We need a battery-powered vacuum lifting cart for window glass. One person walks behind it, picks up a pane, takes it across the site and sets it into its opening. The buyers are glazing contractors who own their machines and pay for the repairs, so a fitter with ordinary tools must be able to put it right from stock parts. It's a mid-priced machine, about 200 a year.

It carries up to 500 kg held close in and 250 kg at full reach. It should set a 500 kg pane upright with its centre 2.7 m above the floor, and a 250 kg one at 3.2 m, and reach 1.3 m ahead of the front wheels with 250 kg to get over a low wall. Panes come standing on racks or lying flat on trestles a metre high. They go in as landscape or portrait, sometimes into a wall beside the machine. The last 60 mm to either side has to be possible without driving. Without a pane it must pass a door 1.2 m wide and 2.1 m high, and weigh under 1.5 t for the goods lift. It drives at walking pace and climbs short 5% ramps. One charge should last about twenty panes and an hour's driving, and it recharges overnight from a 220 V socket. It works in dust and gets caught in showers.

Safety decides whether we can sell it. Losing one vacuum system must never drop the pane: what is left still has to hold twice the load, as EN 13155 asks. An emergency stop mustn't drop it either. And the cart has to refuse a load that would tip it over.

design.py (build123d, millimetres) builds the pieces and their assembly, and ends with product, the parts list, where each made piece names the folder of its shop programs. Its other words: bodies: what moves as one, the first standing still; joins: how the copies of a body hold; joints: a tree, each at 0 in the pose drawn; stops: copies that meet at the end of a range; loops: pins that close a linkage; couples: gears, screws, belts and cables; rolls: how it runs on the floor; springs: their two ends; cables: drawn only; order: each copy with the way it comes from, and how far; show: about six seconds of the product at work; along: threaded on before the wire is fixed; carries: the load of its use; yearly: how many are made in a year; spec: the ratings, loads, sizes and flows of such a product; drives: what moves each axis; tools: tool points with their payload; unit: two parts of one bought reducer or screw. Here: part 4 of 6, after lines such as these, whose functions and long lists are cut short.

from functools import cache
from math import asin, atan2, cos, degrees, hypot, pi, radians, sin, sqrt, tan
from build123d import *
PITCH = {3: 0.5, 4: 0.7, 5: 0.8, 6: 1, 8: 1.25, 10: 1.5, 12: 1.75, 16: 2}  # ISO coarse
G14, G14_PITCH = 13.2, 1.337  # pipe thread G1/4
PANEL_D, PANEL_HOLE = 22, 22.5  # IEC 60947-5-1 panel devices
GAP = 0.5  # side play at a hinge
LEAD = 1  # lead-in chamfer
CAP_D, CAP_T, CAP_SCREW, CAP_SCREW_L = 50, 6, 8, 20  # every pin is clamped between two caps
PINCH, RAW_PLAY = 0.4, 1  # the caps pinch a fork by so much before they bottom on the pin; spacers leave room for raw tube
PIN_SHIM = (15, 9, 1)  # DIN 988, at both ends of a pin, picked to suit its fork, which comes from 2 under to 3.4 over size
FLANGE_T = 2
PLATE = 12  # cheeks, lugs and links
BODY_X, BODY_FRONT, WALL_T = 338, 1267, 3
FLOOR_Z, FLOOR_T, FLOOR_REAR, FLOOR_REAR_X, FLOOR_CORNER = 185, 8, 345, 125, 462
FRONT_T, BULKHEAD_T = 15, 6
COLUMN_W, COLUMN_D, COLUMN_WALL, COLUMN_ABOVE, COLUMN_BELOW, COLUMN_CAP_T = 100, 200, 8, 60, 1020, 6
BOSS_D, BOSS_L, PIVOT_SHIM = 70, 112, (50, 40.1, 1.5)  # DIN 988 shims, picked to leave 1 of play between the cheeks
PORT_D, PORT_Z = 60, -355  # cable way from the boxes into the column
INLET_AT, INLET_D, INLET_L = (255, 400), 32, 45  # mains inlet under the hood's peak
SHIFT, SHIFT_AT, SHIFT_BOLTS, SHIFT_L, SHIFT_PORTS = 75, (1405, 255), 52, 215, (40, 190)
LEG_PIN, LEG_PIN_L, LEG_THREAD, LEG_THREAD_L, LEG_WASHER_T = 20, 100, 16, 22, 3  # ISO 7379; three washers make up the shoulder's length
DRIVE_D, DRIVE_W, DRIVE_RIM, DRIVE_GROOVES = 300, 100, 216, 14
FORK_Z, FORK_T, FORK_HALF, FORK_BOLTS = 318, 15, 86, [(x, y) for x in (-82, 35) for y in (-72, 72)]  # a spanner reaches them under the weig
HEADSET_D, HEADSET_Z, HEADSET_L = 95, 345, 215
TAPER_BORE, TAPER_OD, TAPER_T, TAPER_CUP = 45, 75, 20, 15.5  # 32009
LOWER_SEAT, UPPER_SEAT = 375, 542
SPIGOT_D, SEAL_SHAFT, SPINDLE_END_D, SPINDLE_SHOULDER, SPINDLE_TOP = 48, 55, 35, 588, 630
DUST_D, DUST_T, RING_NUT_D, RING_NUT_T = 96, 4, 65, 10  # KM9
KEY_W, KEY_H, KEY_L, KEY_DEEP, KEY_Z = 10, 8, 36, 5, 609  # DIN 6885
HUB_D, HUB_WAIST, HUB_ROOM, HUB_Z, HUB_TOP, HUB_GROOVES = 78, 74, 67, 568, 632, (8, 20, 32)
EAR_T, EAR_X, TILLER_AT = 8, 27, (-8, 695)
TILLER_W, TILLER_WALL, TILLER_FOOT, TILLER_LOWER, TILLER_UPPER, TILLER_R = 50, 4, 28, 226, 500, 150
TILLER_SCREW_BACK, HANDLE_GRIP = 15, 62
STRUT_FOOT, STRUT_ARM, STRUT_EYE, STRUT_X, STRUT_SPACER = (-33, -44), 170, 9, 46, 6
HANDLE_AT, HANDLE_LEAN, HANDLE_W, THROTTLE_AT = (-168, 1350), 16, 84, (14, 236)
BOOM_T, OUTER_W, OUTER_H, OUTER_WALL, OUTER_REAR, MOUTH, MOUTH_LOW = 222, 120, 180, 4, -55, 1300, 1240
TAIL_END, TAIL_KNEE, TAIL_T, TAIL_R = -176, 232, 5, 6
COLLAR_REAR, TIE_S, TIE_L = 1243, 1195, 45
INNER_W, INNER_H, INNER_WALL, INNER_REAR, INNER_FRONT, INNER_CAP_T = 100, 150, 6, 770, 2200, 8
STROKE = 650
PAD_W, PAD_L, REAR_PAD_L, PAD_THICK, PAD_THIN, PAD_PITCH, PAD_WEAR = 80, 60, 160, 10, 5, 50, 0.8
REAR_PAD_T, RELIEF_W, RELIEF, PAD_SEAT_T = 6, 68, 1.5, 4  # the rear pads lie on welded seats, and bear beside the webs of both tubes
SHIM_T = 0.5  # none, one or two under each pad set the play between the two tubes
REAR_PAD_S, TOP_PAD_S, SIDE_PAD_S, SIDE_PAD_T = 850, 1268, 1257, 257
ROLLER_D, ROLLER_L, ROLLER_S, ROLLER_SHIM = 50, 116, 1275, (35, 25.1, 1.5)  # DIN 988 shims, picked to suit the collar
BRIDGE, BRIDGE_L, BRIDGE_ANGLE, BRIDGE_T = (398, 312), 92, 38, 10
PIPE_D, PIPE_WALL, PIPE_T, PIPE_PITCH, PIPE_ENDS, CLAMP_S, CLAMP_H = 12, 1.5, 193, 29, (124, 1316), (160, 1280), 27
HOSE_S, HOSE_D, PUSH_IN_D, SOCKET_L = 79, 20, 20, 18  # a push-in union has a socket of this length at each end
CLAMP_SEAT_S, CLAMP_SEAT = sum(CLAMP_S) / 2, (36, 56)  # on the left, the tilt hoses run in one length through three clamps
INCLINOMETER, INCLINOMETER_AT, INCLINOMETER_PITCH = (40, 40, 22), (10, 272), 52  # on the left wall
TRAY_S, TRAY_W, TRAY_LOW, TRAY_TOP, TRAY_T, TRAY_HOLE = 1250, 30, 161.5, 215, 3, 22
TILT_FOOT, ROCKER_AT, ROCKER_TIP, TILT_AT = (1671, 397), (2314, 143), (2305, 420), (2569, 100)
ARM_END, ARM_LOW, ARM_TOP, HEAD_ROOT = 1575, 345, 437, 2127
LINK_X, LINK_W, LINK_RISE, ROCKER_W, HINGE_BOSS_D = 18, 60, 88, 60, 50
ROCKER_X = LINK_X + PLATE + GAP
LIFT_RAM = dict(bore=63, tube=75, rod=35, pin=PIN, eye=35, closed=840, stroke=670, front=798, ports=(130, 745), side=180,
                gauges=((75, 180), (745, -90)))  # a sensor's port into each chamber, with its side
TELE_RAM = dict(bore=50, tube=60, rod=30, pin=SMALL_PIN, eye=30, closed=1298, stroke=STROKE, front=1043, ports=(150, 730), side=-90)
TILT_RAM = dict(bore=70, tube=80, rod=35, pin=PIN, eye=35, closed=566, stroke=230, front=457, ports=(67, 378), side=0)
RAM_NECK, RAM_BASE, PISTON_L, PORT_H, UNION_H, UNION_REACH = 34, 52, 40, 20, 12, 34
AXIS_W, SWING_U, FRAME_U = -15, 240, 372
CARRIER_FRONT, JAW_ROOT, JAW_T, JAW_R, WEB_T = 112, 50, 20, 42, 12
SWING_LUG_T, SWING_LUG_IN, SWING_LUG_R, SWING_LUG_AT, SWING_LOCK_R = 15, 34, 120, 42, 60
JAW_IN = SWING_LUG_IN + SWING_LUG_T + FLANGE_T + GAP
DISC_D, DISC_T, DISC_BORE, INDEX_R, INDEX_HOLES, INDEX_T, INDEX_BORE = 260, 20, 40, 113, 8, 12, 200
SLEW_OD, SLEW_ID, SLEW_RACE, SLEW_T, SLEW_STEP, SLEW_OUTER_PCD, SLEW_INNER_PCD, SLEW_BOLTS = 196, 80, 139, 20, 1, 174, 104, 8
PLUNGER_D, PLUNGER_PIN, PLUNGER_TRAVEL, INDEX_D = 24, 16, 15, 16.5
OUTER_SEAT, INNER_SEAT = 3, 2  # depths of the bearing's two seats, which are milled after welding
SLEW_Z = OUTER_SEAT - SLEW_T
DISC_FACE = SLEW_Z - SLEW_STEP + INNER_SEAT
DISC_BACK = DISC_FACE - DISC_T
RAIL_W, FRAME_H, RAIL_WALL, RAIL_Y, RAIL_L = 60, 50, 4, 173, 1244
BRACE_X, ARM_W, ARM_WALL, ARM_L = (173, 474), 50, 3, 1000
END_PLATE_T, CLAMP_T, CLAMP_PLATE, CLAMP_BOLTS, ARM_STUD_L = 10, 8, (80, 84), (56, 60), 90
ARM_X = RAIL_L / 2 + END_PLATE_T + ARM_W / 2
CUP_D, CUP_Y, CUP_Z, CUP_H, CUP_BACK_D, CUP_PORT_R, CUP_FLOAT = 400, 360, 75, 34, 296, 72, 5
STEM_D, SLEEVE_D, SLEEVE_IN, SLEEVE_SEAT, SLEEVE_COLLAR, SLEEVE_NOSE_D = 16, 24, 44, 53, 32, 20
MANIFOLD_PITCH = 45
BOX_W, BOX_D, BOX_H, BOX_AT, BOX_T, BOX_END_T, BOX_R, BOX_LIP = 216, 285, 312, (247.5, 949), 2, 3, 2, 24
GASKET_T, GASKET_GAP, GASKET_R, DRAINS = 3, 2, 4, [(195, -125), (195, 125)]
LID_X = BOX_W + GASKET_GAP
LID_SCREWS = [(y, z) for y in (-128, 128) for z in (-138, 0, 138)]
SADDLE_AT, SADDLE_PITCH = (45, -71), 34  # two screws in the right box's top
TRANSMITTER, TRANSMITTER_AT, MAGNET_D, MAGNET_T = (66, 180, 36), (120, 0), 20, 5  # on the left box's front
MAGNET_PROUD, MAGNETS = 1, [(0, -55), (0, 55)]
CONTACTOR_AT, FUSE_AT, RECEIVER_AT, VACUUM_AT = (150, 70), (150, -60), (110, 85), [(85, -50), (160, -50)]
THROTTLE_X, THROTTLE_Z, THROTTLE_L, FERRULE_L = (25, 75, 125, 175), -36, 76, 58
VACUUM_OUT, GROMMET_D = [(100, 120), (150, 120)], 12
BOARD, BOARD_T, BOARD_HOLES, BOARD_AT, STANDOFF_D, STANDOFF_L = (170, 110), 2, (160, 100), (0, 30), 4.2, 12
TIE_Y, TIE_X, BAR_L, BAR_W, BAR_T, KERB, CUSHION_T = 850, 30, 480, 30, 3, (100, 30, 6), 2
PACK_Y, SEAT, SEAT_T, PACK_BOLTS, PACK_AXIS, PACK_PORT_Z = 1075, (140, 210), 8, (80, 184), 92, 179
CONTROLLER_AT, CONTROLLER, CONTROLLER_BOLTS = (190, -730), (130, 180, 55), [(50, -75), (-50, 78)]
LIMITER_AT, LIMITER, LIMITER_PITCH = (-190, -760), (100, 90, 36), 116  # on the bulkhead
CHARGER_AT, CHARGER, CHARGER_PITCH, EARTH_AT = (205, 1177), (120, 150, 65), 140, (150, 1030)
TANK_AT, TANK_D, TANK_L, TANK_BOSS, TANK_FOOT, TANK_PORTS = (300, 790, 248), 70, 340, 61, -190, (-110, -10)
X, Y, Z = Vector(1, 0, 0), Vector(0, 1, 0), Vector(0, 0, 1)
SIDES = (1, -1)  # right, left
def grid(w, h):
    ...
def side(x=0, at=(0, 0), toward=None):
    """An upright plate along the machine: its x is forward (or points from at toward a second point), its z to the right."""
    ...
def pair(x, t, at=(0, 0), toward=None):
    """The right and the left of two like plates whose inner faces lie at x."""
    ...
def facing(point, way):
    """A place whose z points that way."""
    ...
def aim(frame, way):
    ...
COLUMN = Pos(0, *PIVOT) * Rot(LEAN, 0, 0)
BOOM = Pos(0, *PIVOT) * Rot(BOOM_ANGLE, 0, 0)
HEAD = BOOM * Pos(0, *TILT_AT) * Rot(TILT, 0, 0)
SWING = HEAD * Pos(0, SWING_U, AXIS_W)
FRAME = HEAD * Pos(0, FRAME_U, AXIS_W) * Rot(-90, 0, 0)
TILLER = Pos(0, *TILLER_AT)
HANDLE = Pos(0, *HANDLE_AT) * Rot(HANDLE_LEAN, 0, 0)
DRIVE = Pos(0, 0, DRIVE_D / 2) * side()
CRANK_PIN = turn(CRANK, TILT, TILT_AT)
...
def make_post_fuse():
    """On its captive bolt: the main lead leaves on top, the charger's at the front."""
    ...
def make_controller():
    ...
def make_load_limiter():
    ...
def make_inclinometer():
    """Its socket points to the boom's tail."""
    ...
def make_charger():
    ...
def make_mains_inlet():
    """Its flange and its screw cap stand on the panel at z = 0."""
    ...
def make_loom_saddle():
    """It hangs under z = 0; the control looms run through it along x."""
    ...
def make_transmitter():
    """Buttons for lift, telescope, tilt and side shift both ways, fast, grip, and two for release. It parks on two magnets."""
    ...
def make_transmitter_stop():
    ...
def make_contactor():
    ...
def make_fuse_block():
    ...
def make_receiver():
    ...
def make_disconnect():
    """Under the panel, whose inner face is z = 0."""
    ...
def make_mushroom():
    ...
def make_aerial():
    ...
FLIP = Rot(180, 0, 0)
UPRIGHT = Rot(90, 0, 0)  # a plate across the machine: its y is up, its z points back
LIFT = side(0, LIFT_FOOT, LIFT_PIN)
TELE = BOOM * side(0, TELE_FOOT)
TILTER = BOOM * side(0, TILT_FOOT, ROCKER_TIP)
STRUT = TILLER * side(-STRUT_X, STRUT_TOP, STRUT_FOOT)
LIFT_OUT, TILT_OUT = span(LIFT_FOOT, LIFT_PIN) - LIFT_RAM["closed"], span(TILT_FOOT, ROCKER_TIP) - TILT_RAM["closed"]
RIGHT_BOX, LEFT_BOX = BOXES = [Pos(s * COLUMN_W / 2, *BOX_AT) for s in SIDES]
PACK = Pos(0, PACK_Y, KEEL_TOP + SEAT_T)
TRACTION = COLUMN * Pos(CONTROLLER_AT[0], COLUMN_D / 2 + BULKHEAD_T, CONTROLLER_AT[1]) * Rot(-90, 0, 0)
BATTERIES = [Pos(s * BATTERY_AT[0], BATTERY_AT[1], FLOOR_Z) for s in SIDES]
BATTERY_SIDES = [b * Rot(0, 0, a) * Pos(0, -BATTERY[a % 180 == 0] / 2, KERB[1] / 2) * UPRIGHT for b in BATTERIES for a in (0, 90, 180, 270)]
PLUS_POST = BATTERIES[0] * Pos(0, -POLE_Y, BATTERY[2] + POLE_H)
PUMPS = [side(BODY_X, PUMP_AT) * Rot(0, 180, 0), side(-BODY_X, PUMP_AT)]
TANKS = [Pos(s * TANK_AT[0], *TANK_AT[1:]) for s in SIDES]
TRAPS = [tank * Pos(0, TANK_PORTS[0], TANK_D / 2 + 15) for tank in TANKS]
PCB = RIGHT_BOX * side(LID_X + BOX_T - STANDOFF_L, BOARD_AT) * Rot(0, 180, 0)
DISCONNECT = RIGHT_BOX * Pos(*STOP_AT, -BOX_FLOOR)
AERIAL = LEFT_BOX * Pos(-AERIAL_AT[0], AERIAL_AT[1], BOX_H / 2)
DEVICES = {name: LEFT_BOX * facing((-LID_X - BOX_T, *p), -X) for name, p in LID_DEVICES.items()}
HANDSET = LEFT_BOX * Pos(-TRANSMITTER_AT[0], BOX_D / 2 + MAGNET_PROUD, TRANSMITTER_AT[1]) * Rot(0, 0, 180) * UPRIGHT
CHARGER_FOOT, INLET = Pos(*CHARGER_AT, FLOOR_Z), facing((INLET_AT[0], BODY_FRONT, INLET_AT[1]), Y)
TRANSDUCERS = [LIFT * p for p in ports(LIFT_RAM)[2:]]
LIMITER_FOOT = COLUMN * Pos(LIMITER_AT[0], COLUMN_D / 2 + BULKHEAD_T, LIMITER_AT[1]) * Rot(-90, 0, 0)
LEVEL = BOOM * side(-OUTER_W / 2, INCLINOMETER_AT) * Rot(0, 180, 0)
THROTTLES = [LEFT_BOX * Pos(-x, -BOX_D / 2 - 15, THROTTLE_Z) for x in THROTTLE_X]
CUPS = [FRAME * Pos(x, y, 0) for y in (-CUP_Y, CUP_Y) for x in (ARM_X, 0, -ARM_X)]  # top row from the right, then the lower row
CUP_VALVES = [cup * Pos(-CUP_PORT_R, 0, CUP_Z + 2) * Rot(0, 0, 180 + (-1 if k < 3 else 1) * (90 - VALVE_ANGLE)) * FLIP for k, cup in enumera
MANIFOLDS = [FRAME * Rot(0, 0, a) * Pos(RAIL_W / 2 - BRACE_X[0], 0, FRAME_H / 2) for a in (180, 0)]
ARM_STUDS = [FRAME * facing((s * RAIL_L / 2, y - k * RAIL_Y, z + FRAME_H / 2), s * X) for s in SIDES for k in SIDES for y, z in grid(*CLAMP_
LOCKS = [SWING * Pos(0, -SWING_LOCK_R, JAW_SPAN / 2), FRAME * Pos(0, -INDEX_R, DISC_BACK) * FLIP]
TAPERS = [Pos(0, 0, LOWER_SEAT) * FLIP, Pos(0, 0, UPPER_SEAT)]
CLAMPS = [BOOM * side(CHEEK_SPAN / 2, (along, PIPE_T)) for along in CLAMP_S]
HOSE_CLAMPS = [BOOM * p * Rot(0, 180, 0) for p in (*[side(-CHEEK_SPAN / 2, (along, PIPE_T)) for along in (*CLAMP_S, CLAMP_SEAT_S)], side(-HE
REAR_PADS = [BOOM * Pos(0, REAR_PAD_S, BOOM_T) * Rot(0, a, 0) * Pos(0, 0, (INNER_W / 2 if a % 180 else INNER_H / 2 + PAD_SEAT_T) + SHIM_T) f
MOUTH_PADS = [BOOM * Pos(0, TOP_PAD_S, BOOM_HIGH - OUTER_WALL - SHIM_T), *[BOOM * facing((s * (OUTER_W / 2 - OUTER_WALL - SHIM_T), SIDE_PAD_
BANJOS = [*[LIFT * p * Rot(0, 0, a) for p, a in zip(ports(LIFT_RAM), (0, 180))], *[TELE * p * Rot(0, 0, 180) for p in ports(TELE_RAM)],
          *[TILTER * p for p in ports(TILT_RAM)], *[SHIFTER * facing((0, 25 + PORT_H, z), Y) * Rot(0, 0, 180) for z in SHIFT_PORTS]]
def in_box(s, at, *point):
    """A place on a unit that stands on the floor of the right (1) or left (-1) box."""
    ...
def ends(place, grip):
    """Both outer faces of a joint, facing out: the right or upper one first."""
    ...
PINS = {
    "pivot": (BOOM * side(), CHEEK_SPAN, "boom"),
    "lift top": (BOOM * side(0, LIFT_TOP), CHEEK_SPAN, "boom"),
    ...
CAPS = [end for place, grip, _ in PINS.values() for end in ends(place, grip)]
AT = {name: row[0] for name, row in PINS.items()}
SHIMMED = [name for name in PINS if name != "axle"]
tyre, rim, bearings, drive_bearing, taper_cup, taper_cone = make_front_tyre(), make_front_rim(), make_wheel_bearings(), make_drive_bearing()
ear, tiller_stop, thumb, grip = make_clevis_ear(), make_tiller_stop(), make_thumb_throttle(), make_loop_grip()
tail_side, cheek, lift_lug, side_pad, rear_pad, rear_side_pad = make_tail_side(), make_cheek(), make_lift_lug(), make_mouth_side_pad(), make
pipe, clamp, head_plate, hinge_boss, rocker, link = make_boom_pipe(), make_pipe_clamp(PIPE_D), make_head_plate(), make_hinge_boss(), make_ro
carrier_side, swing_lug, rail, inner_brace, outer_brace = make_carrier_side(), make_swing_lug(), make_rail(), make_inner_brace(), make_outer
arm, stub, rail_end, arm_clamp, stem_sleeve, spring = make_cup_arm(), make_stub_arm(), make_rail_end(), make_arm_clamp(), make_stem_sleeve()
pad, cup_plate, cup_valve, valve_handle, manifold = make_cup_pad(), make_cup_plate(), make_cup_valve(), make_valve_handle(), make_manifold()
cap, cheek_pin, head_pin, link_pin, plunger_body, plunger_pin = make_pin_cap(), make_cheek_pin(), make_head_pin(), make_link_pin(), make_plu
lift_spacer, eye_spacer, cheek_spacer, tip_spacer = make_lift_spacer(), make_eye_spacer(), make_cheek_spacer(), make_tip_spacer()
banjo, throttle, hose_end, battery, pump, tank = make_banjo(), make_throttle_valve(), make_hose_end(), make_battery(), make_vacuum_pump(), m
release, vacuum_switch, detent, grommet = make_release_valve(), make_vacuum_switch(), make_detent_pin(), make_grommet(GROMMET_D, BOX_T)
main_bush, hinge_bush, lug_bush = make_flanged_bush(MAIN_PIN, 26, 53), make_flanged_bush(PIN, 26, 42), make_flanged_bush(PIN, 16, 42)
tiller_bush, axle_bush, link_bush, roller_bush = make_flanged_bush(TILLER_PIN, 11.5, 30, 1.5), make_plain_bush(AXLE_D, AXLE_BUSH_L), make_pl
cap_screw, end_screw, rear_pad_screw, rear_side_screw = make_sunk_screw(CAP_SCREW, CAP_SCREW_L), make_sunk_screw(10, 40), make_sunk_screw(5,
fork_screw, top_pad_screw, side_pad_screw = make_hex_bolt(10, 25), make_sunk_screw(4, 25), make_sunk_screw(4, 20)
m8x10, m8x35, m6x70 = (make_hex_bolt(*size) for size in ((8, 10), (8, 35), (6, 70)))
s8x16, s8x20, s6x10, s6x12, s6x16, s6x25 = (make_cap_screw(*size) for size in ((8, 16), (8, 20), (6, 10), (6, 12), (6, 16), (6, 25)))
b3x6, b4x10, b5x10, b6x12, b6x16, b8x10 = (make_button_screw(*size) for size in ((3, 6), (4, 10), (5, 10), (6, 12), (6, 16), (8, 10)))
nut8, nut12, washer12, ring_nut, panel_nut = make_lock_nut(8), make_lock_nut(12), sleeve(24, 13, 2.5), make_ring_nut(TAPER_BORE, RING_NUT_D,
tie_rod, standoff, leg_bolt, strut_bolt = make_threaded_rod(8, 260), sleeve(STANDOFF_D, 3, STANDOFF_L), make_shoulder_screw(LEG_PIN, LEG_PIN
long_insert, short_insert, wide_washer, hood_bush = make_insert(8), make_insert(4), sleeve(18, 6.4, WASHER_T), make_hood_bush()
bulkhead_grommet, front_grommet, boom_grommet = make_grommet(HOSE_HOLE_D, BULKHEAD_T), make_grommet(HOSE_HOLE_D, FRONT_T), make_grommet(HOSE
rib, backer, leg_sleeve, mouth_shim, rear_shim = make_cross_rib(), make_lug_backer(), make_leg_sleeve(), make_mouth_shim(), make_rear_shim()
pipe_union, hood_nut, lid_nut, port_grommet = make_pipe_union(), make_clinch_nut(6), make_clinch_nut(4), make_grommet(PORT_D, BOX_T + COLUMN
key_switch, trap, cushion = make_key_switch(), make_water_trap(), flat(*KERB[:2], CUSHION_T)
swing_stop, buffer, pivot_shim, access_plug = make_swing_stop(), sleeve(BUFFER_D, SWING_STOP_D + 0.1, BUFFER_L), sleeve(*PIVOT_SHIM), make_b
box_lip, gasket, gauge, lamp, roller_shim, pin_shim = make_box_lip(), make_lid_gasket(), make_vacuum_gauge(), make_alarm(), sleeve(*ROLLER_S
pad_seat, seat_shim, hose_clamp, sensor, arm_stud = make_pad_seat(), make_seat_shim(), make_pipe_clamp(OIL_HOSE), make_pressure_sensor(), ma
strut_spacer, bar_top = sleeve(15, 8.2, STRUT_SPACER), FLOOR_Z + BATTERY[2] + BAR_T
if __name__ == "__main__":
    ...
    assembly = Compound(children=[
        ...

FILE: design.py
        DRIVE * make_drive_brake(),  # Drive brake-1
        DRIVE * GLAND * make_brake_gland(),  # Brake gland-1
        *[DRIVE * Pos(0, 0, z) * drive_bearing for z in (-20, 10)],  # Drive bearing
        DRIVE * make_drive_hub(),  # Drive hub-1
        DRIVE * make_drive_tyre(),  # Drive tyre-1
        *[p * taper_cup for p in TAPERS],  # Taper cup
        *[p * taper_cone for p in TAPERS],  # Taper cone
        Pos(0, 0, HEADSET_Z + 1) * make_shaft_seal(),  # Shaft seal-1
        Pos(0, 0, UPPER_SEAT + TAPER_T) * make_dust_cap(),  # Dust cap-1
        *[Pos(0, 0, UPPER_SEAT + TAPER_T + DUST_T + k * RING_NUT_T) * ring_nut for k in range(2)],  # Ring nut
        side(SPINDLE_END_D / 2 - KEY_DEEP, (0, KEY_Z)) * make_key(),  # Key-1
        Pos(0, 0, HUB_Z) * make_tiller_hub(),  # Tiller hub-1
        Pos(0, 0, HUB_TOP) * make_clevis_base(),  # Clevis base-1
        Pos(0, 0, HUB_TOP + EAR_T) * make_hex_bolt(12, 30),  # Hub bolt-1
        *[TILLER * p * ear for p in pair(EAR_X, EAR_T)],  # Clevis ear
        *[TILLER * side(1 - EAR_SPAN / 2, p) * tiller_stop for p in STOPS],  # Tiller stop
        TILLER * side(EAR_SPAN / 2, SENSOR_AT) * make_tiller_sensor(),  # Tiller sensor-1
        TILLER * side() * make_tiller_arm(),  # Tiller arm-1
        *[p * tiller_bush for p in ends(AT["tiller"], TILLER_W)],  # Tiller bush
        AT["tiller"] * make_tiller_pin(),  # Tiller pin-1
        TILLER * side(-EAR_SPAN / 2, STRUT_TOP) * make_strut_boss(),  # Strut boss-1
        STRUT * make_strut_tube(),  # Strut tube-1
        STRUT * make_strut_rod(),  # Strut rod-1

        *[TILLER * facing((-EAR_SPAN / 2, *p), -X) * strut_spacer for p in (STRUT_TOP, STRUT_FOOT)],  # Strut spacer
        *[TILLER * facing((-EAR_SPAN / 2 - 16, *p), -X) * strut_bolt for p in (STRUT_TOP, STRUT_FOOT)],  # Strut bolt
        HANDLE * make_handle_body(),  # Handle body-1
        HANDLE * make_belly_button(),  # Belly button-1
        HANDLE * make_horn_rocker(),  # Horn rocker-1
        HANDLE * make_battery_gauge(),  # Battery gauge-1
        *[HANDLE * facing((s * (HANDLE_W / 2 - 3), *THROTTLE_AT), s * X) * Rot(0, 0, 0 if s > 0 else 180) * thumb for s in SIDES],  # Thumb throttle
        *[HANDLE * Rot(0, 0, a) * grip for a in (0, 180)],  # Loop grip
        TILLER * side(HANDLE_GRIP / 2, TILLER_SCREW) * make_button_screw(8, 75),  # Handle screw-1
        TILLER * side(-HANDLE_GRIP / 2, TILLER_SCREW) * FLIP * nut8,  # Handle nut-1

        BOOM * Pos(0, 0, BOOM_T) * make_outer_boom(),  # Outer boom-1
        *[BOOM * p * tail_side for p in pair(OUTER_W / 2 - TAIL_T, TAIL_T)],  # Tail side
        BOOM * side(TAIL_T - OUTER_W / 2) * make_tail_cap(),  # Tail cap-1
        *[BOOM * p * cheek for p in pair(OUTER_W / 2, PLATE)],  # Cheek
        *[BOOM * p * lift_lug for p in pair(OUTER_W / 2, PLATE)],  # Lift lug
        BOOM * Pos(0, *BRIDGE) * Rot(BRIDGE_ANGLE, 0, 0) * Pos(0, BRIDGE_L / 2, 0) * make_lug_bridge(),  # Lug bridge-1
        BOOM * side(OUTER_W / 2) * make_right_collar(),  # Right collar-1
        BOOM * side(-CHEEK_SPAN / 2) * make_left_collar(),  # Left collar-1
        BOOM * Pos(0, 0, BOOM_HIGH) * make_collar_top(),  # Collar top-1
        BOOM * Pos(0, TIE_S + TIE_L / 2, BOOM_LOW - PLATE) * make_collar_tie(),  # Collar tie-1
        BOOM * Plane((0, TRAY_S, 0), x_dir=-X, z_dir=Y).location * make_hose_tray(),  # Hose tray-1
        AT["roller"] * make_roller(),  # Roller-1
        *[p * Pos(0, 0, -25) * roller_bush for p in ends(AT["roller"], ROLLER_L - 2 * LEAD)],  # Roller bush
        *[p * roller_shim for p in ends(AT["roller"], OUTER_W - 2 * ROLLER_SHIM[2])],  # Roller shim
        *[p * mouth_shim for p in MOUTH_PADS],  # Mouth shim
        MOUTH_PADS[0] * Pos(0, 0, -PAD_THICK) * make_mouth_top_pad(),  # Mouth top pad-1
        *[p * Pos(0, 0, -PAD_THIN) * side_pad for p in MOUTH_PADS[1:]],  # Mouth side pad
        *[BOOM * Pos(s * PAD_PITCH / 2, TOP_PAD_S, BOOM_HIGH + PLATE) * top_pad_screw for s in SIDES],  # Top pad screw
        *[BOOM * facing((s * (CHEEK_SPAN / 2 - SHIM_T), *p), s * X) * side_pad_screw for s in SIDES for p in SIDE_PAD_SCREWS],  # Side pad screw
        *[MOUTH_PADS[0] * Pos(s * PAD_PITCH / 2, 0) * long_insert for s in SIDES],  # Top pad insert
        *[p * Pos(s * PAD_PITCH / 2, 0) * short_insert for p in MOUTH_PADS[1:] for s in SIDES],  # Side pad insert
        *[BOOM * facing((PIPE_X, PIPE_ENDS[0], t), Y) * pipe for t in PIPE_TS],  # Boom pipe
        *[BOOM * facing((PIPE_X, along, t), way) * pipe_union for t in PIPE_TS for along, way in zip(PIPE_ENDS, (-Y, Y))],  # Pipe union
        *[BOOM * facing((s * OUTER_W / 2, HOSE_S, t), -s * X) * boom_grommet for s in SIDES for t in PIPE_TS],  # Boom grommet
        *[p * clamp for p in CLAMPS],  # Pipe clamp
        *[p * Pos(0, 0, CLAMP_H) * m8x35 for p in (*CLAMPS, *HOSE_CLAMPS)],  # Clamp bolt
        *[p * hose_clamp for p in HOSE_CLAMPS],  # Hose clamp
        BOOM * side(-CHEEK_SPAN / 2, (CLAMP_SEAT_S, PIPE_T)) * make_clamp_seat(),  # Clamp seat-1
        *[p * main_bush for p in ends(AT["pivot"], BOSS_L)],  # Pivot bush
        *[p * pivot_shim for p in ends(AT["pivot"], OUTER_W - 2 * PIVOT_SHIM[2])],  # Pivot shim
        AT["pivot"] * make_main_pin(),  # Main pin-1
        AT["lift top"] * make_lift_pin(),  # Lift pin-1
        AT["lift foot"] * make_foot_pin(),  # Foot pin-1
        *[AT[name] * cheek_pin for name in ("tele foot", "roller")],  # Cheek pin
        *[p * lift_spacer for p in ends(AT["lift top"], LIFT_RAM["eye"] + 2 * GAP)],  # Lift spacer
        *[p * eye_spacer for name in ("lift foot", "tilt foot") for p in ends(AT[name], TILT_RAM["eye"] + 2 * GAP)],  # Eye spacer
        *[p * cheek_spacer for p in ends(AT["tele foot"], TELE_RAM["eye"] + 2 * GAP)],  # Cheek spacer
        *[p * tip_spacer for p in ends(AT["tele tip"], TELE_RAM["eye"] + 2 * GAP)],  # Tip spacer
        LIFT * make_barrel(LIFT_RAM),  # Lift barrel-1
        LIFT * Pos(LIFT_OUT, 0) * make_piston_rod(LIFT_RAM),  # Lift rod-1
        TELE * make_barrel(TELE_RAM),  # Telescope barrel-1
        TELE * Pos(STROKE, 0) * make_piston_rod(TELE_RAM),  # Telescope rod-1
        TILTER * make_barrel(TILT_RAM),  # Tilt barrel-1
        TILTER * Pos(TILT_OUT, 0) * make_piston_rod(TILT_RAM),  # Tilt rod-1
        *[p * banjo for p in BANJOS],  # Banjo
        *[p * sensor for p in TRANSDUCERS],  # Pressure sensor
        LEVEL * make_inclinometer(),  # Inclinometer-1
        *[LEVEL * Pos(s * INCLINOMETER_PITCH / 2, 0, 5) * b4x10 for s in SIDES],  # Inclinometer screw

        BOOM * Pos(0, 0, BOOM_T) * make_inner_boom(),  # Inner boom-1
        BOOM * Pos(0, INNER_FRONT + INNER_CAP_T, BOOM_T) * UPRIGHT * make_inner_cap(),  # Inner cap-1
        *[BOOM * p * head_plate for p in pair(INNER_W / 2, PLATE)],  # Head plate
        BOOM * Pos(0, ARM_END + 16, 398) * UPRIGHT * make_arm_tie(),  # Arm tie-1
        *[p * Pos(0, 0, -SHIM_T - PAD_SEAT_T) * pad_seat for p in REAR_PADS[:2]],  # Pad seat
        *[p * Pos(0, 0, -SHIM_T) * seat_shim for p in REAR_PADS[:2]],  # Seat shim
        *[p * Pos(0, 0, -SHIM_T) * rear_shim for p in REAR_PADS[2:]],  # Rear shim
        *[p * rear_pad for p in REAR_PADS[:2]],  # Rear pad
        *[p * rear_side_pad for p in REAR_PADS[2:]],  # Rear side pad
        *[p * Pos(s * PAD_PITCH / 2, 0, REAR_PAD_T - RELIEF) * rear_pad_screw for p in REAR_PADS[:2] for s in SIDES],  # Rear pad screw
        *[p * Pos(s * PAD_PITCH / 2, 0, PAD_THIN - PAD_WEAR) * rear_side_screw for p in REAR_PADS[2:] for s in SIDES],  # Rear side screw
        AT["tele tip"] * make_tip_pin(),  # Tip pin-1
        *[AT[name] * head_pin for name in ("tilt foot", "rocker", "tilt")],  # Head pin
        *[AT[name] * link_pin for name in ("rocker tip", "crank")],  # Link pin
        *[AT[name] * hinge_boss for name in ("rocker", "tilt")],  # Hinge boss
        *[p * hinge_bush for name in ("rocker", "tilt") for p in ends(AT[name], INNER_W - 2 * (FLANGE_T + GAP))],  # Hinge bush
        *[BOOM * p * rocker for p in pair(ROCKER_X, PLATE, ROCKER_AT, ROCKER_TIP)],  # Rocker plate
        *[BOOM * p * link for p in pair(LINK_X, PLATE, ROCKER_TIP, CRANK_PIN)],  # Arched link
        *[BOOM * p * link_bush for at in (ROCKER_TIP, CRANK_PIN) for p in pair(LINK_X, PLATE, at)],  # Link bush
        AT["crank"] * Pos(0, 0, GAP - LINK_X) * make_link_spacer(),  # Link spacer-1

        *[HEAD * p * carrier_side for p in pair(ROCKER_X, PLATE)],  # Carrier side
        SWING * Pos(0, 0, JAW_IN) * make_upper_jaw(),  # Upper jaw-1
        SWING * Pos(0, 0, -JAW_SPAN / 2) * make_lower_jaw(),  # Lower jaw-1
        HEAD * Pos(0, CARRIER_FRONT - 8, AXIS_W) * UPRIGHT * make_carrier_web(),  # Carrier web-1
        SWING * make_swing_pin(),  # Swing pin-1
        *[SWING * Pos(0, 0, z) * swing_lug for z in (SWING_LUG_IN, -SWING_LUG_IN - SWING_LUG_T)],  # Swing lug
        *[p * lug_bush for p in ends(SWING, 2 * (SWING_LUG_IN + SWING_LUG_T))],  # Swing bush
        *[SWING * Pos(*p, -JAW_SPAN / 2) * swing_stop for p in SWING_STOPS],  # Swing stop
        *[SWING * Pos(*p, -JAW_SPAN / 2) * buffer for p in SWING_STOPS],  # Swing buffer
        FRAME * Pos(0, 0, DISC_BACK) * make_rotary_disc(),  # Rotary disc-1
        *[p * plunger_body for p in LOCKS],  # Plunger body
        *[p * plunger_pin for p in LOCKS],  # Plunger pin
        FRAME * Pos(0, 0, SLEW_Z) * make_slew_outer(),  # Slewing outer ring-1
        FRAME * Pos(0, 0, SLEW_Z) * make_slew_inner(),  # Slewing inner ring-1
        FRAME * Pos(0, 0, DISC_FACE) * make_union_stator(),  # Union stator-1
        FRAME * Pos(0, 0, DISC_FACE) * make_union_rotor(),  # Union rotor-1
        *[FRAME * Pos(*p, DISC_FACE + 6) * s6x16 for p in SWIVEL_BOLTS],  # Union screw
        *[FRAME * Pos(*p, SLEW_Z + 9) * FLIP * s8x20 for p in OUTER_BOLTS],  # Outer ring screw
        *[FRAME * Pos(*p, OUTER_SEAT - SLEW_STEP - 9) * s8x20 for p in INNER_BOLTS],  # Inner ring screw

        FRAME * make_centre_plate(),  # Centre plate-1
        FRAME * Pos(0, 0, -INDEX_T) * make_index_ring(),  # Index ring-1
        *[FRAME * Pos(0, -s * RAIL_Y, FRAME_H / 2) * rail for s in SIDES],  # Rail
        *[FRAME * Pos(s * BRACE_X[0], 0, FRAME_H / 2) * inner_brace for s in SIDES],  # Inner brace
        *[FRAME * Pos(s * BRACE_X[1], 0, FRAME_H / 2) * outer_brace for s in SIDES],  # Outer brace
        *[FRAME * Rot(0, 0, a) * Pos(0, 0, FRAME_H / 2) * stub for a in (180, 0)],  # Stub arm
        *[FRAME * Pos(s * ARM_X, 0, FRAME_H / 2) * arm for s in SIDES],  # Cup arm
        *[FRAME * facing((s * RAIL_L / 2, -k * RAIL_Y, FRAME_H / 2), s * X) * rail_end for s in SIDES for k in SIDES],  # Rail end
        *[FRAME * facing((s * (ARM_X + ARM_W / 2), -k * RAIL_Y, FRAME_H / 2), s * X) * arm_clamp for s in SIDES for k in SIDES],  # Arm clamp
        *[p * Pos(0, 0, ARM_STUD_L) * arm_stud for p in ARM_STUDS],  # Arm stud
        *[p * Pos(0, 0, END_PLATE_T + ARM_W + CLAMP_T) * nut8 for p in ARM_STUDS],  # Arm nut
        *[p * stem_sleeve for p in CUPS],  # Stem sleeve
        *[p * Pos(0, 0, SLEEVE_SEAT) * spring for p in CUPS],  # Cup spring
        *[p * Pos(0, 0, CUP_Z) * cup_plate for p in CUPS],  # Cup plate
        *[p * Pos(0, 0, CUP_Z) * pad for p in CUPS],  # Cup pad
        *[p * Pos(0, 0, SLEEVE_IN) * FLIP * washer12 for p in CUPS],  # Stem washer
        *[p * Pos(0, 0, SLEEVE_IN - 2.5) * FLIP * nut12 for p in CUPS],  # Stem nut
        *[p * access_plug for p in CUPS],  # Access plug
        *[p * cup_valve for p in CUP_VALVES],  # Cup valve
        *[p * valve_handle for p in CUP_VALVES],  # Valve handle
        *[p * manifold for p in MANIFOLDS],  # Manifold
        *[p * facing((-RAIL_W, k * MANIFOLD_PITCH, 0), -X) * m6x70 for p in MANIFOLDS for k in (-1, 0, 1)],  # Manifold bolt
        *[p * pin_shim for name in SHIMMED for p in ends(AT[name], PINS[name][1] - PINCH - 2 * PIN_SHIM[2])],  # Pin shim
        *[p * cap for p in CAPS],  # Pin cap
        *[p * Pos(0, 0, CAP_T) * cap_screw for p in CAPS],  # Cap screw

        RIGHT_BOX * make_right_box(),  # Right box-1
        LEFT_BOX * make_left_box(),  # Left box-1
        RIGHT_BOX * Pos(0, 0, -BOX_FLOOR) * make_right_box_top(),  # Right box top-1
        LEFT_BOX * Pos(0, 0, -BOX_FLOOR) * make_left_box_top(),  # Left box top-1
        RIGHT_BOX * Pos(0, 0, -BOX_H / 2) * make_right_box_bottom(),  # Right box bottom-1
        LEFT_BOX * Pos(0, 0, -BOX_H / 2) * make_left_box_bottom(),  # Left box bottom-1
        *[b * side(s * (BOX_W - BOX_T / 2) - BOX_T / 2, (0, k * (BOX_MOUTH[1] / 2 - BOX_FLOOR) / 2)) * box_lip for s, b in zip(SIDES, BOXES) for k in SIDES],  # Box lip
        *[b * p * gasket for b, p in zip(BOXES, pair(LID_X - GASKET_T, GASKET_T))],  # Lid gasket
        RIGHT_BOX * side(LID_X) * make_right_lid(),  # Right lid-1
        LEFT_BOX * side(-LID_X - BOX_T) * make_left_lid(),  # Left lid-1
        *[b * facing((s * (LID_X + BOX_T), *p), s * X) * b4x10 for s, b in zip(SIDES, BOXES) for p in LID_SCREWS],  # Lid screw
        *[b * facing((s * (BOX_W - BOX_T), *p), -s * X) * lid_nut for s, b in zip(SIDES, BOXES) for p in LID_SCREWS],  # Lid nut
        *[COLUMN * facing((s * (COLUMN_W / 2 + BOX_T), 0, PORT_Z), -s * X) * port_grommet for s in SIDES],  # Port grommet
        *[b * facing((s * BOX_T, *p), s * X) * b8x10 for s, b in zip(SIDES, BOXES) for p in BOX_FIXINGS],  # Box screw
        DISCONNECT * make_disconnect(),  # Disconnect-1
        DISCONNECT * Pos(0, 0, BOX_END_T) * make_mushroom(),  # Mushroom-1
        AERIAL * make_aerial(),  # Aerial-1
        RIGHT_BOX * Pos(*SADDLE_AT, -BOX_FLOOR) * make_loom_saddle(),  # Loom saddle-1
        *[RIGHT_BOX * Pos(*p, BOX_H / 2) * b4x10 for p in SADDLE_SCREWS],  # Saddle screw
        HANDSET * make_transmitter(),  # Transmitter-1
        HANDSET * Pos(0, 66, TRANSMITTER[2]) * make_transmitter_stop(),  # Transmitter stop-1
        *[HANDSET * Pos(*p, -MAGNET_PROUD) * sleeve(MAGNET_D, 0, MAGNET_T) for p in MAGNETS],  # Transmitter magnet
        *[DEVICES[name] * key_switch for name in ("control key", "vacuum key")],  # Key switch
        DEVICES["lowering key"] * key_switch,  # Lowering key-1
        DEVICES["alarm"] * lamp,  # Alarm-1
        DEVICES["lamp"] * lamp,  # Overload lamp-1
        *[DEVICES[f"switch {k}"] * vacuum_switch for k in (1, 2)],  # Vacuum switch
        *[DEVICES[f"gauge {k}"] * gauge for k in (1, 2)],  # Vacuum gauge
        *[p * panel_nut for p in (DISCONNECT * Pos(0, 0, BOX_END_T), AERIAL * Pos(0, 0, -BOX_END_T) * FLIP, *[d * Pos(0, 0, -BOX_T) * FLIP for d in DEVICES.values()])],  # Panel nut
        in_box(1, CONTACTOR_AT) * make_contactor(),  # Line contactor-1
        in_box(1, FUSE_AT) * make_fuse_block(),  # Fuse block-1
        in_box(-1, RECEIVER_AT) * make_receiver(),  # Radio receiver-1
        *[in_box(-1, p) * release for p in VACUUM_AT],  # Release valve
        *[in_box(s, p, 0, 0, -BOX_END_T) * FLIP * b5x10 for s, units in ((1, (CONTACTOR_AT, FUSE_AT)), (-1, (RECEIVER_AT, *VACUUM_AT))) for p in feet(*units)],  # Unit screw
        PCB * make_valve_board(),  # Valve board-1
        *[PCB * Pos(*p, -STANDOFF_L) * standoff for p in grid(*BOARD_HOLES)],  # Standoff
        *[PCB * Pos(*p, BOARD_T) * b3x6 for p in grid(*BOARD_HOLES)],  # Board screw
        *[LEFT_BOX * facing((-x, -BOX_D / 2, z), Y) * grommet for x, z in VACUUM_OUT],  # Grommet
        *[p * Rot(0, 0, a) * throttle for p, a in zip(THROTTLES, (0, 0, 0, -90))],  # Throttle valve
        *[p * facing((0, 15 + BOX_T, 0), Y) * s6x10 for p in THROTTLES],  # Throttle screw
        *[end * hose_end for p in THROTTLES for end in ends(p, THROTTLE_L)],  # Hose end

        *[p * cushion for p in BATTERY_SIDES],  # Battery cushion
        *[p * battery for p in BATTERIES],  # Battery
        PLUS_POST * make_post_fuse(),  # Post fuse-1
        Pos(0, TIE_Y - BAR_W / 2 - 2, bar_top - BAR_T) * make_battery_bar(),  # Battery bar-1
        *[Pos(s * TIE_X, TIE_Y, bar_top + 12) * tie_rod for s in SIDES],  # Battery rod
        *[Pos(s * TIE_X, TIE_Y, 0) * end * nut8 for end in (Pos(0, 0, bar_top), Pos(0, 0, FLOOR_Z - FLOOR_T) * FLIP) for s in SIDES],  # Battery nut
        PACK * make_power_pack(),  # Power pack-1
        *[PACK * Pos(*p, 8) * s8x16 for p in grid(*PACK_BOLTS)],  # Pack screw
        TRACTION * make_controller(),  # Traction controller-1
        *[TRACTION * Pos(*p, 6) * s6x12 for p in CONTROLLER_BOLTS],  # Controller screw
        LIMITER_FOOT * make_load_limiter(),  # Load limiter-1
        *[LIMITER_FOOT * Pos(s * LIMITER_PITCH / 2, 0, 6) * s6x12 for s in SIDES],  # Limiter screw
        CHARGER_FOOT * make_charger(),  # Charger-1
        INLET * make_mains_inlet(),  # Mains inlet-1
        INLET * Pos(0, 0, -FRONT_T) * FLIP * make_ring_nut(INLET_D, 42, 6),  # Inlet nut-1
        *[Pos(*p, FLOOR_Z + 3) * s6x10 for p in CHARGER_SCREWS],  # Charger screw
        Pos(*EARTH_AT, FLOOR_Z) * sleeve(14, 6.4, 2),  # Earth lug-1
        Pos(*EARTH_AT, FLOOR_Z + 2) * s6x10,  # Earth screw-1
        *[p * pump for p in PUMPS],  # Vacuum pump
        *[p * tank for p in TANKS],  # Vacuum tank
        *[p * trap for p in TRAPS],  # Water trap
        *[Pos(*p, FLOOR_Z + 4) * s6x12 for p in TANK_SCREWS],  # Tank screw
        *[facing((s * SKIN_X, *p), s * X) * b6x12 for s in SIDES for p in WALL_SCREWS],  # Wall screw
    ])


# ================================================================ the product
WHITE, BLACK, ZINC, BRASS = "#f1efea paint", "#1c1b1b paint", "zinc steel", "brass"
S355, S235, DC01, CRMO, POM = "structural steel S355", "mild steel S235", "steel DC01", "alloy steel 42CrMo4", "acetal (POM)"


def n(name, *numbers):
    """Copies of a piece by their numbers."""
    return [f"{name}-{k}" for k in numbers]


def each(count, *names):
    return [f"{name}-{k + 1}" for name in names for k in range(count)]


def one(*names):
    return each(1, *names)


def made(material, finish, *names):
    return {name: {"folder": name.lower().replace(" ", "_"), "material": material, "finish": finish} for name in names}


def bought(name, finish, material, grams, *threads, **more):
    return {"bought": name, "finish": finish, "material": material, "grams": grams, **({"threads": list(threads)} if threads else {}), **more}


def thread(male, d, start, way, length, pitch=None):
    start = Vector(start)
    return {"male": male, "d": d, "pitch": pitch or (G14_PITCH if d == G14 else PITCH[d]), "from": list(start), "to": list(start + Vector(way) * length)}


def oil_ports(ram):
    return [thread(False, G14, p.position, -aim(p, Z), 14) for p in ports(ram)]


UNION, NECK = thread(True, G14, (0, 0, 0), -Z, 11), thread(True, PANEL_D, (0, 0, 0), -Z, 14, 1.5)
FEET = [thread(False, 5, (*p, 0), Z, 10) for p in feet((0, 0))]
DRIVE_UNIT = "drive wheel 300 x 100 for 1000 kg with brushless motor 24 V 1.2 kW, gearbox 40:1, Hall sensors and spring brake 16 N m"
HANDLE_UNIT = "tiller head 24 V with thumb throttles, belly button, horn and battery gauge"
WHEEL_UNIT = "wheel 4.00-8 solid, 400 x 100, two bearings 6008, 950 kg"
CASTOR_UNIT = "swivel castor, plate 100 x 80, 128 high, 100 x 45 polyurethane on iron, 450 kg"
CUP_UNIT = "vacuum cup 400, silicone, three lips, stem 16, port G1/4, 9.8 kN at -0.8 bar"
LIFT_UNIT = "hydraulic cylinder 63/35 x 670, eye ends for 30 mm pins, load-holding valves 4.5:1 set at 180 bar, meter-in lowering restrictor, two gauge ports, 210 bar"
TELE_UNIT = "hydraulic cylinder 50/30 x 650, eye ends for 25 mm pins, pilot check valves, 180 bar"
TILT_UNIT = "hydraulic cylinder 70/35 x 230, eye ends for 30 mm pins, load-holding valves, 180 bar"
SHIFT_UNIT = "hydraulic cylinder 40/25 x 150, front flange, pilot check valves with restrictors, 180 bar"
SLEW_UNIT = "sealed four-point slewing bearing 80 x 196 x 21, 8 x M8 in each ring"
TAPER_UNIT, STRUT_UNIT = "taper roller bearing 32009, 45 x 75 x 20", "gas spring with eyes 8/18, stroke 60, 700 N"
PLUNGER_UNIT, VALVE_UNIT = "spring-loaded indexing bolt 16, hardened, body M24x1.5, lift 15, without rest position", "angle ball valve G1/4 with self-closing coupling for 6 mm hose"
UNION_UNIT = "rotary union for vacuum, two passages, 8 mm push-in ports"

STOP_UNIT = "emergency stop battery disconnect switch 24 V 250 A, 10 A auxiliary break contact, mushroom head"
RADIO_UNIT = "radio remote hand transmitter 433 MHz, twelve buttons and stop, with its cells"
BUSH = dict(finish="tin-plated steel", material="mild steel strip with sintered bronze and PTFE lining")

pieces = {
    **made(S355, WHITE, "Floor", "Keel plate", "Spine top", "Spine bottom", "Spine end", "Steering tube", "Stop peg", "Column", "Column cap", "Pivot boss", "Bulkhead", "Front plate", "Nose plate",
           "Weight stud", "Pack seat", "Battery kerb", "Leg lug", "Leg post", "Leg stop", "Guide tube", "Guide plug", "Right axle end", "Left axle end", "Stabiliser leg", "Leg cap", "Castor pad",
           "Leg sleeve", "Cross rib", "Lug backer", "Lug gusset", "Swing stop",
           "Outer boom", "Tail side", "Cheek", "Lift lug", "Lug bridge", "Right collar", "Left collar", "Collar top", "Collar tie", "Clamp seat", "Hinge boss", "Rocker plate", "Carrier side",
           "Upper jaw", "Lower jaw", "Carrier web", "Swing lug", "Rotary disc", "Centre plate", "Index ring", "Rail", "Inner brace", "Outer brace", "Stub arm", "Cup arm", "Rail end", "Arm clamp", "Stem sleeve"),
    **made("wear steel 450 HB", WHITE, "Arched link"),  # 66 kN on the pair bends each arch to 490 MPa
    **made("galvanised steel DX51D", ZINC, "Mouth shim", "Rear shim", "Seat shim", "Guide shim"),
    **made(S235, WHITE, "Skirt", "Side skirt", "Side wall", "Tail cap", "Boom pipe", "Hose tray"),
    **made(S355, BLACK, "Fork plate", "Spindle", "Tiller hub", "Clevis base", "Clevis ear", "Tiller stop", "Dust cap", "Inner boom", "Inner cap", "Head plate", "Arm tie", "Pad seat"),
    **made(S235, BLACK, "Counterweight", "Tiller arm", "Strut boss", "Battery bar"),
    **made(DC01, BLACK, "Right box", "Left box", "Right box top", "Left box top", "Right box bottom", "Left box bottom", "Right lid", "Left lid", "Box lip"),
    **made("foam", "black rubber", "Lid gasket"),
    **made(S235, ZINC, "Pin cap", "Weight cap", "Lift spacer", "Eye spacer", "Cheek spacer", "Tip spacer", "Link spacer"),
    **made(S355, ZINC, "Guide shoe", "Rod spigot"),
    **made(CRMO, ZINC, "Main pin", "Lift pin", "Foot pin", "Cheek pin", "Tip pin", "Head pin", "Link pin", "Swing pin", "Tiller pin", "Roller"),
    **made(CRMO, "blackened steel", "Axle"),
    **made(POM, "white plastic", "Guide liner", "Guide pad", "Mouth top pad", "Mouth side pad", "Rear pad", "Rear side pad"),
    **made("ASA", "#141518 plastic", "Hood"),
    **made("spring steel", ZINC, "Cup spring"),
    **made("FR4", "green", "Valve board"),
    **{name: {"bought": size} for name, size in {
        "Hood screw": "ISO7380 M6x16", "Liner screw": "ISO4762 M6x25", "Axle end screw": "ISO10642 M10x40", "Shift rod screw": "ISO10642 M12x40", "Shift bolt": "ISO4017 M8x35",
        "Castor bolt": "ISO4017 M8x10", "Leg washer": "ISO7089 M20", "Leg nut washer": "ISO7089 M16", "Fork screw": "ISO4017 M10x25", "Hub bolt": "ISO4017 M12x30", "Handle screw": "ISO7380 M8x75", "Handle nut": "ISO7040 M8",
        "Top pad insert": "INSERT M4x8", "Side pad insert": "INSERT M4x4", "Hood nut": "CLINCH M6", "Lid nut": "CLINCH M4", "Earth screw": "ISO4762 M6x10", "Grip screw": "ISO7380 M6x16",
        "Top pad screw": "ISO10642 M4x25", "Side pad screw": "ISO10642 M4x20", "Clamp bolt": "ISO4017 M8x35", "Rear pad screw": "ISO10642 M5x16", "Rear side screw": "ISO10642 M5x10",
        "Outer ring screw": "ISO4762 M8x20", "Inner ring screw": "ISO4762 M8x20", "Union screw": "ISO4762 M6x16", "Arm stud": "ROD M8x90", "Arm nut": "ISO7040 M8", "Stem washer": "ISO7089 M12", "Stem nut": "ISO7040 M12",
        "Manifold bolt": "ISO4017 M6x70", "Cap screw": "ISO10642 M8x20", "Lid screw": "ISO7380 M4x10", "Saddle screw": "ISO7380 M4x10", "Box screw": "ISO7380 M8x10", "Unit screw": "ISO7380 M5x10",
        "Standoff": "STANDOFF M3x12", "Board screw": "ISO7380 M3x6", "Throttle screw": "ISO4762 M6x10", "Battery rod": "ROD M8x260", "Battery nut": "ISO7040 M8", "Pack screw": "ISO4762 M8x16",
        "Controller screw": "ISO4762 M6x12", "Charger screw": "ISO4762 M6x10", "Tank screw": "ISO4762 M6x12", "Wall screw": "ISO7380 M6x12", "Weight screw": "ISO10642 M12x40",
        "Transmitter magnet": "MAGNET 20x5", "Guide pad screw": "ISO10642 M5x20", "Limiter screw": "ISO4762 M6x12", "Inclinometer screw": "ISO7380 M4x10"}.items()},
    "Axle bush": bought("wrapped composite bush 40 x 44 x 12", grams=24, **BUSH),
    "Pivot bush": bought("flanged composite bush 40 x 44 x 26, flange 53", grams=62, **BUSH),
    "Pivot shim": bought("shim ring DIN 988, 40 x 50 x 1.5", "steel", "spring steel", 8),
    "Pin shim": bought("shim ring DIN 988, 9 x 15 x 1", "steel", "spring steel", 1),
    "Roller shim": bought("shim ring DIN 988, 25 x 35 x 1.5", "steel", "spring steel", 5),
    "Hinge bush": bought("flanged composite bush 30 x 34 x 26, flange 42", grams=46, **BUSH),
    "Swing bush": bought("flanged composite bush 30 x 34 x 16, flange 42", grams=31, **BUSH),
    "Tiller bush": bought("flanged composite bush 20 x 23 x 11.5, flange 30", grams=12, **BUSH),
    "Link bush": bought("wrapped composite bush 30 x 34 x 12", grams=18, **BUSH),
    "Roller bush": bought("wrapped composite bush 25 x 28 x 25", grams=24, **BUSH),
    "Front tyre": bought(WHEEL_UNIT, "black rubber", "rubber", 10500),
    "Front rim": bought(WHEEL_UNIT, "#34373b paint", "steel", 6000),
    "Wheel bearings": bought(WHEEL_UNIT, "steel", "bearing steel", 650),
    "Castor plate": bought(CASTOR_UNIT, ZINC, "steel", 290),
    "Castor fork": bought(CASTOR_UNIT, ZINC, "steel", 480),
    "Castor wheel": bought(CASTOR_UNIT, "#f2691c plastic", "polyurethane on cast iron", 900),
    "Leg bolt": bought("shoulder screw 20 x 100, M16, ISO 7379, 12.9, black oxide, fitted with grease", "blackened steel", "steel", 350, thread(True, LEG_THREAD, (0, 0, -LEG_PIN_L), -Z, LEG_THREAD_L)),
    "Leg nut": bought("nylon-insert lock nut M16, DIN 985, class 10", ZINC, "steel", 36, thread(False, LEG_THREAD, (0, 0, 0), Z, 16)),
    "Leg lock pin": bought("quick-release ball locking pin 12, grip 100, stainless", "stainless steel", "stainless steel 304", 113),
    "Drive case": bought(DRIVE_UNIT, BLACK, "ductile iron", 13500, *[thread(False, 10, (y, FORK_Z - DRIVE_D / 2, x), -Y, 13) for x, y in FORK_BOLTS]),
    "Drive cover": bought(DRIVE_UNIT, "aluminium", "aluminium", 250),
    "Drive stator": bought(DRIVE_UNIT, "copper", "electrical steel and copper", 5500),
    "Drive rotor": bought(DRIVE_UNIT, "steel", "steel", 3600),
    "Drive cluster gear": bought(DRIVE_UNIT, "steel", "case-hardened steel", 2200),
    "Drive brake": bought(DRIVE_UNIT, BLACK, "steel", 2800),
    "Brake gland": bought(DRIVE_UNIT, BRASS, "brass", 30),
    "Drive bearing": bought(DRIVE_UNIT, "ground steel", "bearing steel", 1250),
    "Drive hub": bought(DRIVE_UNIT, "#3a332c paint", "ductile iron", 4800),
    "Drive tyre": bought(DRIVE_UNIT, "black rubber", "rubber", 3400),
    "Taper cup": bought(TAPER_UNIT, "ground steel", "bearing steel 100Cr6", 115),
    "Taper cone": bought(TAPER_UNIT, "ground steel", "bearing steel 100Cr6", 225),
    "Shaft seal": bought("rotary shaft seal 55 x 75 x 8, type A, nbr", "black rubber", "rubber", 30),
    "Ring nut": bought("slotted lock nut KM9, M45x1.5, DIN 981", "steel", "steel", 120, thread(False, TAPER_BORE, (0, 0, 0), Z, RING_NUT_T, 1.5)),
    "Key": bought("round-ended feather key, 10 wide, 8 high, 36 long", "steel", "steel C45", 21),
    "Tiller sensor": bought("inductive proximity switch M12x1 with lock nut, 4 mm range, 24 V, PNP", "nickel", "brass", 30, thread(True, 12, (0, 0, 0), -Z, EAR_T, 1)),
    "Strut tube": bought(STRUT_UNIT, BLACK, "steel", 90),
    "Strut rod": bought(STRUT_UNIT, "black chrome", "steel", 50),
    "Strut bolt": bought("socket shoulder bolt M6 with a shank of 8 x 16", "blackened steel", "steel", 14, thread(True, 6, (0, 0, -16), -Z, 9)),
    "Strut spacer": bought("nylon distance washer 8.2 x 15 x 6", "black plastic", "PA6", 1),
    "Handle body": bought(HANDLE_UNIT, "#35383a plastic", "PA6-GF30", 1300),
    "Belly button": bought(HANDLE_UNIT, "#d8343a plastic", "ABS", 50),
    "Horn rocker": bought(HANDLE_UNIT, "#e89a12 plastic", "ABS", 15),
    "Battery gauge": bought(HANDLE_UNIT, "#8fa6ad plastic", "PC", 2),
    "Thumb throttle": bought(HANDLE_UNIT, "#e8861a plastic", "ABS", 45),
    "Loop grip": bought(HANDLE_UNIT, "black plastic", "PA6-GF30", 260),
    "Pipe clamp": bought("twin pipe clamp DIN 3015-3, 12 mm, with cover plate", "#0f5a55 plastic", "PP", 35),
    "Hose clamp": bought("twin pipe clamp DIN 3015-3, 10 mm, with cover plate", "#0f5a55 plastic", "PP", 35),
    "Pipe union": bought("push-in reducing union with steel collets, 12 mm pipe to 8 mm hose, for vacuum", "nickel", "brass", 35),
    "Lift barrel": bought(LIFT_UNIT, BLACK, "steel", 11000, *oil_ports(LIFT_RAM)),
    "Lift rod": bought(LIFT_UNIT, "chrome", "steel, hard chromed", 7000),
    "Telescope barrel": bought(TELE_UNIT, BLACK, "steel", 8500, *oil_ports(TELE_RAM)),
    "Telescope rod": bought(TELE_UNIT, "chrome", "steel, hard chromed", 7400),
    "Tilt barrel": bought(TILT_UNIT, BLACK, "steel", 6900, *oil_ports(TILT_RAM)),
    "Tilt rod": bought(TILT_UNIT, "chrome", "steel, hard chromed", 5100),
    "Shift barrel": bought(SHIFT_UNIT, BLACK, "steel", 2100, *[thread(False, G14, (0, 25 + PORT_H, z), -Y, 14) for z in SHIFT_PORTS], *[thread(False, 8, (*p, 0), Z, 15) for p in grid(SHIFT_BOLTS, SHIFT_BOLTS)]),
    "Shift rod": bought(SHIFT_UNIT, "chrome", "steel, hard chromed", 1300, thread(False, 12, (0, 0, SHIFT_TIP), Z, 26)),
    "Banjo": bought("hydraulic banjo union G1/4, 250 bar", BRASS, "steel", 110, UNION),
    "Pressure sensor": bought("pressure transducer G1/4, 0 to 250 bar, damped, 24 V, 4 to 20 mA, M12 plug", "stainless steel", "stainless steel 304", 70, UNION),
    "Inclinometer": bought("one-axis inclinometer IP67, 90 degrees each way, 24 V, 4 to 20 mA, M12 plug", "black plastic", "PBT-GF30", 80),
    "Load limiter": bought("crane load moment limiter 24 V with its own level, two pressure inputs, one angle input, four relays 2 A, sealed settings", "aluminium", "aluminium", 450),
    "Throttle valve": bought("two-way hydraulic throttle valve G1/4, 250 bar", "blackened steel", "steel", 480, *[thread(False, G14, (0, 0, s * THROTTLE_L / 2), -s * Z, 14) for s in SIDES],
                             thread(False, 6, (0, 15, 0), -Y, 10), thread(False, 6, (-15, 0, 0), X, 10)),
    "Hose end": bought("swaged hose fitting G1/4, DN5, 250 bar", BRASS, "steel", 75, UNION),
    "Power pack": bought("hydraulic power pack 24 V 2 kW, 160 bar, 6 l tank, four 4/3 solenoid valves, contactor, two-speed motor controller 150 A for 1 or 6 l/min, thermal cut-outs in motor and tank",
                         "#2b2d30 paint", "steel", 27000),
    "Plunger body": bought(PLUNGER_UNIT, ZINC, "steel", 75, thread(True, PLUNGER_D, (0, 0, 0), -Z, DISC_T, 1.5)),
    "Plunger pin": bought(PLUNGER_UNIT, "black", "steel pin with a PA6 knob", 95),
    "Swing buffer": bought("polyurethane buffer sleeve 20 x 30 x 20, 90 Shore A", "black rubber", "polyurethane rubber", 10),
    "Access plug": bought("snap-in blanking plug for a 28 hole in 3 mm", "#f1efea plastic", "LDPE", 1),
    "Slewing outer ring": bought(SLEW_UNIT, "ground steel", "bearing steel", 2000),
    "Slewing inner ring": bought(SLEW_UNIT, "ground steel", "bearing steel", 1600),
    "Union stator": bought(UNION_UNIT, "aluminium", "aluminium", 230),
    "Union rotor": bought(UNION_UNIT, "aluminium", "aluminium", 160),
    "Cup plate": bought(CUP_UNIT, "#3b3028 paint", "aluminium", 1830, thread(True, 12, (0, 0, SLEEVE_IN - CUP_Z), -Z, 19), thread(False, G14, (-CUP_PORT_R, 0, 2), Z, 14)),
    "Cup pad": bought(CUP_UNIT, "#e4ddd2 plastic", "silicone", 1350),
    "Cup valve": bought(VALVE_UNIT, "blackened steel", "brass", 160, UNION),
    "Valve handle": bought(VALVE_UNIT, "red plastic", "PA6", 6),
    "Manifold": bought("vacuum manifold, one inlet 8 mm, three outlets 6 mm", "aluminium", "aluminium", 240, *[thread(False, 6, (0, k * MANIFOLD_PITCH, 0), X, 13) for k in (-1, 0, 1)]),
    "Vacuum pump": bought("two-stage diaphragm vacuum pump 24 V 60 W, 40 l/min, with check valve and its own switch, on at -0.83 and off at -0.88 bar", "aluminium", "aluminium", 1600, *[thread(False, 6, (*p, 0), Z, 10) for p in PUMP_HOLES]),
    "Vacuum tank": bought("vacuum reserve tank 1 l", BLACK, "steel", 1400, *[thread(False, 6, (s * (BODY_X - TANK_AT[0]), TANK_BOSS, 0), -s * X, 12) for s in SIDES],
                          thread(False, G14, (0, TANK_PORTS[0], TANK_D / 2 + 15), -Z, 14)),
    "Water trap": bought("vacuum filter with water trap and drain, G1/4 to 8 mm hose", "clear", "PC", 70, UNION),
    "Release valve": bought("bistable vacuum solenoid valve 3/2, two coils 24 V 5 W, with a contact for each position, hand override and filter", "#50555a plastic", "aluminium", 520, *FEET),
    "Vacuum switch": bought("digital vacuum switch 24 V, relay with one NO and one NC contact, set at -0.8 bar, panel 22 mm", "black plastic", "ABS", 70, NECK),
    "Vacuum gauge": bought("mechanical vacuum gauge, -1 to 0 bar, panel 22 mm", "black plastic", "ABS", 60, NECK),
    "Alarm": bought("signal lamp with buzzer and its own back-up cell, sounds on a closed loop, 22 mm, 24 V", "red plastic", "PC", 40, NECK),
    "Overload lamp": bought("signal lamp with buzzer 22 mm, 24 V", "#e89a12 plastic", "PC", 25, NECK),
    "Key switch": bought("panel key switch 22 mm, 24 V 10 A, 2 NO", "nickel", "zinc", 70, NECK),
    "Lowering key": bought("panel key switch 22 mm with spring return, 24 V 10 A, 2 NO", "nickel", "zinc", 70, NECK),
    "Aerial": bought("stub aerial 433 MHz, panel 22 mm", "black plastic", "ABS", 35, NECK),
    "Disconnect": bought(STOP_UNIT, "black plastic", "PA6-GF30", 420, thread(True, PANEL_D, (0, 0, 0), Z, 22, 1.5), thread(False, 12, (0, 0, 22), -Z, 20)),
    "Mushroom": bought(STOP_UNIT, "#d41f26 plastic", "PA6", 35, thread(True, 12, (0, 0, 2), Z, 17)),
    "Panel nut": bought("slotted ring or lock nut M22x1.5, 30 x 4", "black plastic", "PA6-GF30", 3, thread(False, PANEL_D, (0, 0, 0), Z, 4, 1.5)),
    "Line contactor": bought("DC contactor 24 V 200 A", "black plastic", "PA6-GF30", 650, *FEET),
    "Fuse block": bought("fuse block 32 V with minus bus: 200 A main, 10 A control, two of 5 A for vacuum", "black plastic", "PA6-GF30", 220, *FEET),
    "Radio receiver": bought("radio remote receiver 24 V, twin stop relay 8 A that drops on stop or loss of link, 12 relays on five commons", "#e0a020 plastic", "ABS", 380, *FEET),
    "Transmitter": bought(RADIO_UNIT, "#e0a020 plastic", "ABS", 280),
    "Transmitter stop": bought(RADIO_UNIT, "#d41f26 plastic", "PA6", 8),
    "Loom saddle": bought("cable saddle for 20 mm, two M4 inserts", "black plastic", "PA6", 12, *[thread(False, 4, (0, s * SADDLE_PITCH / 2, 0), -Z, 10) for s in SIDES]),
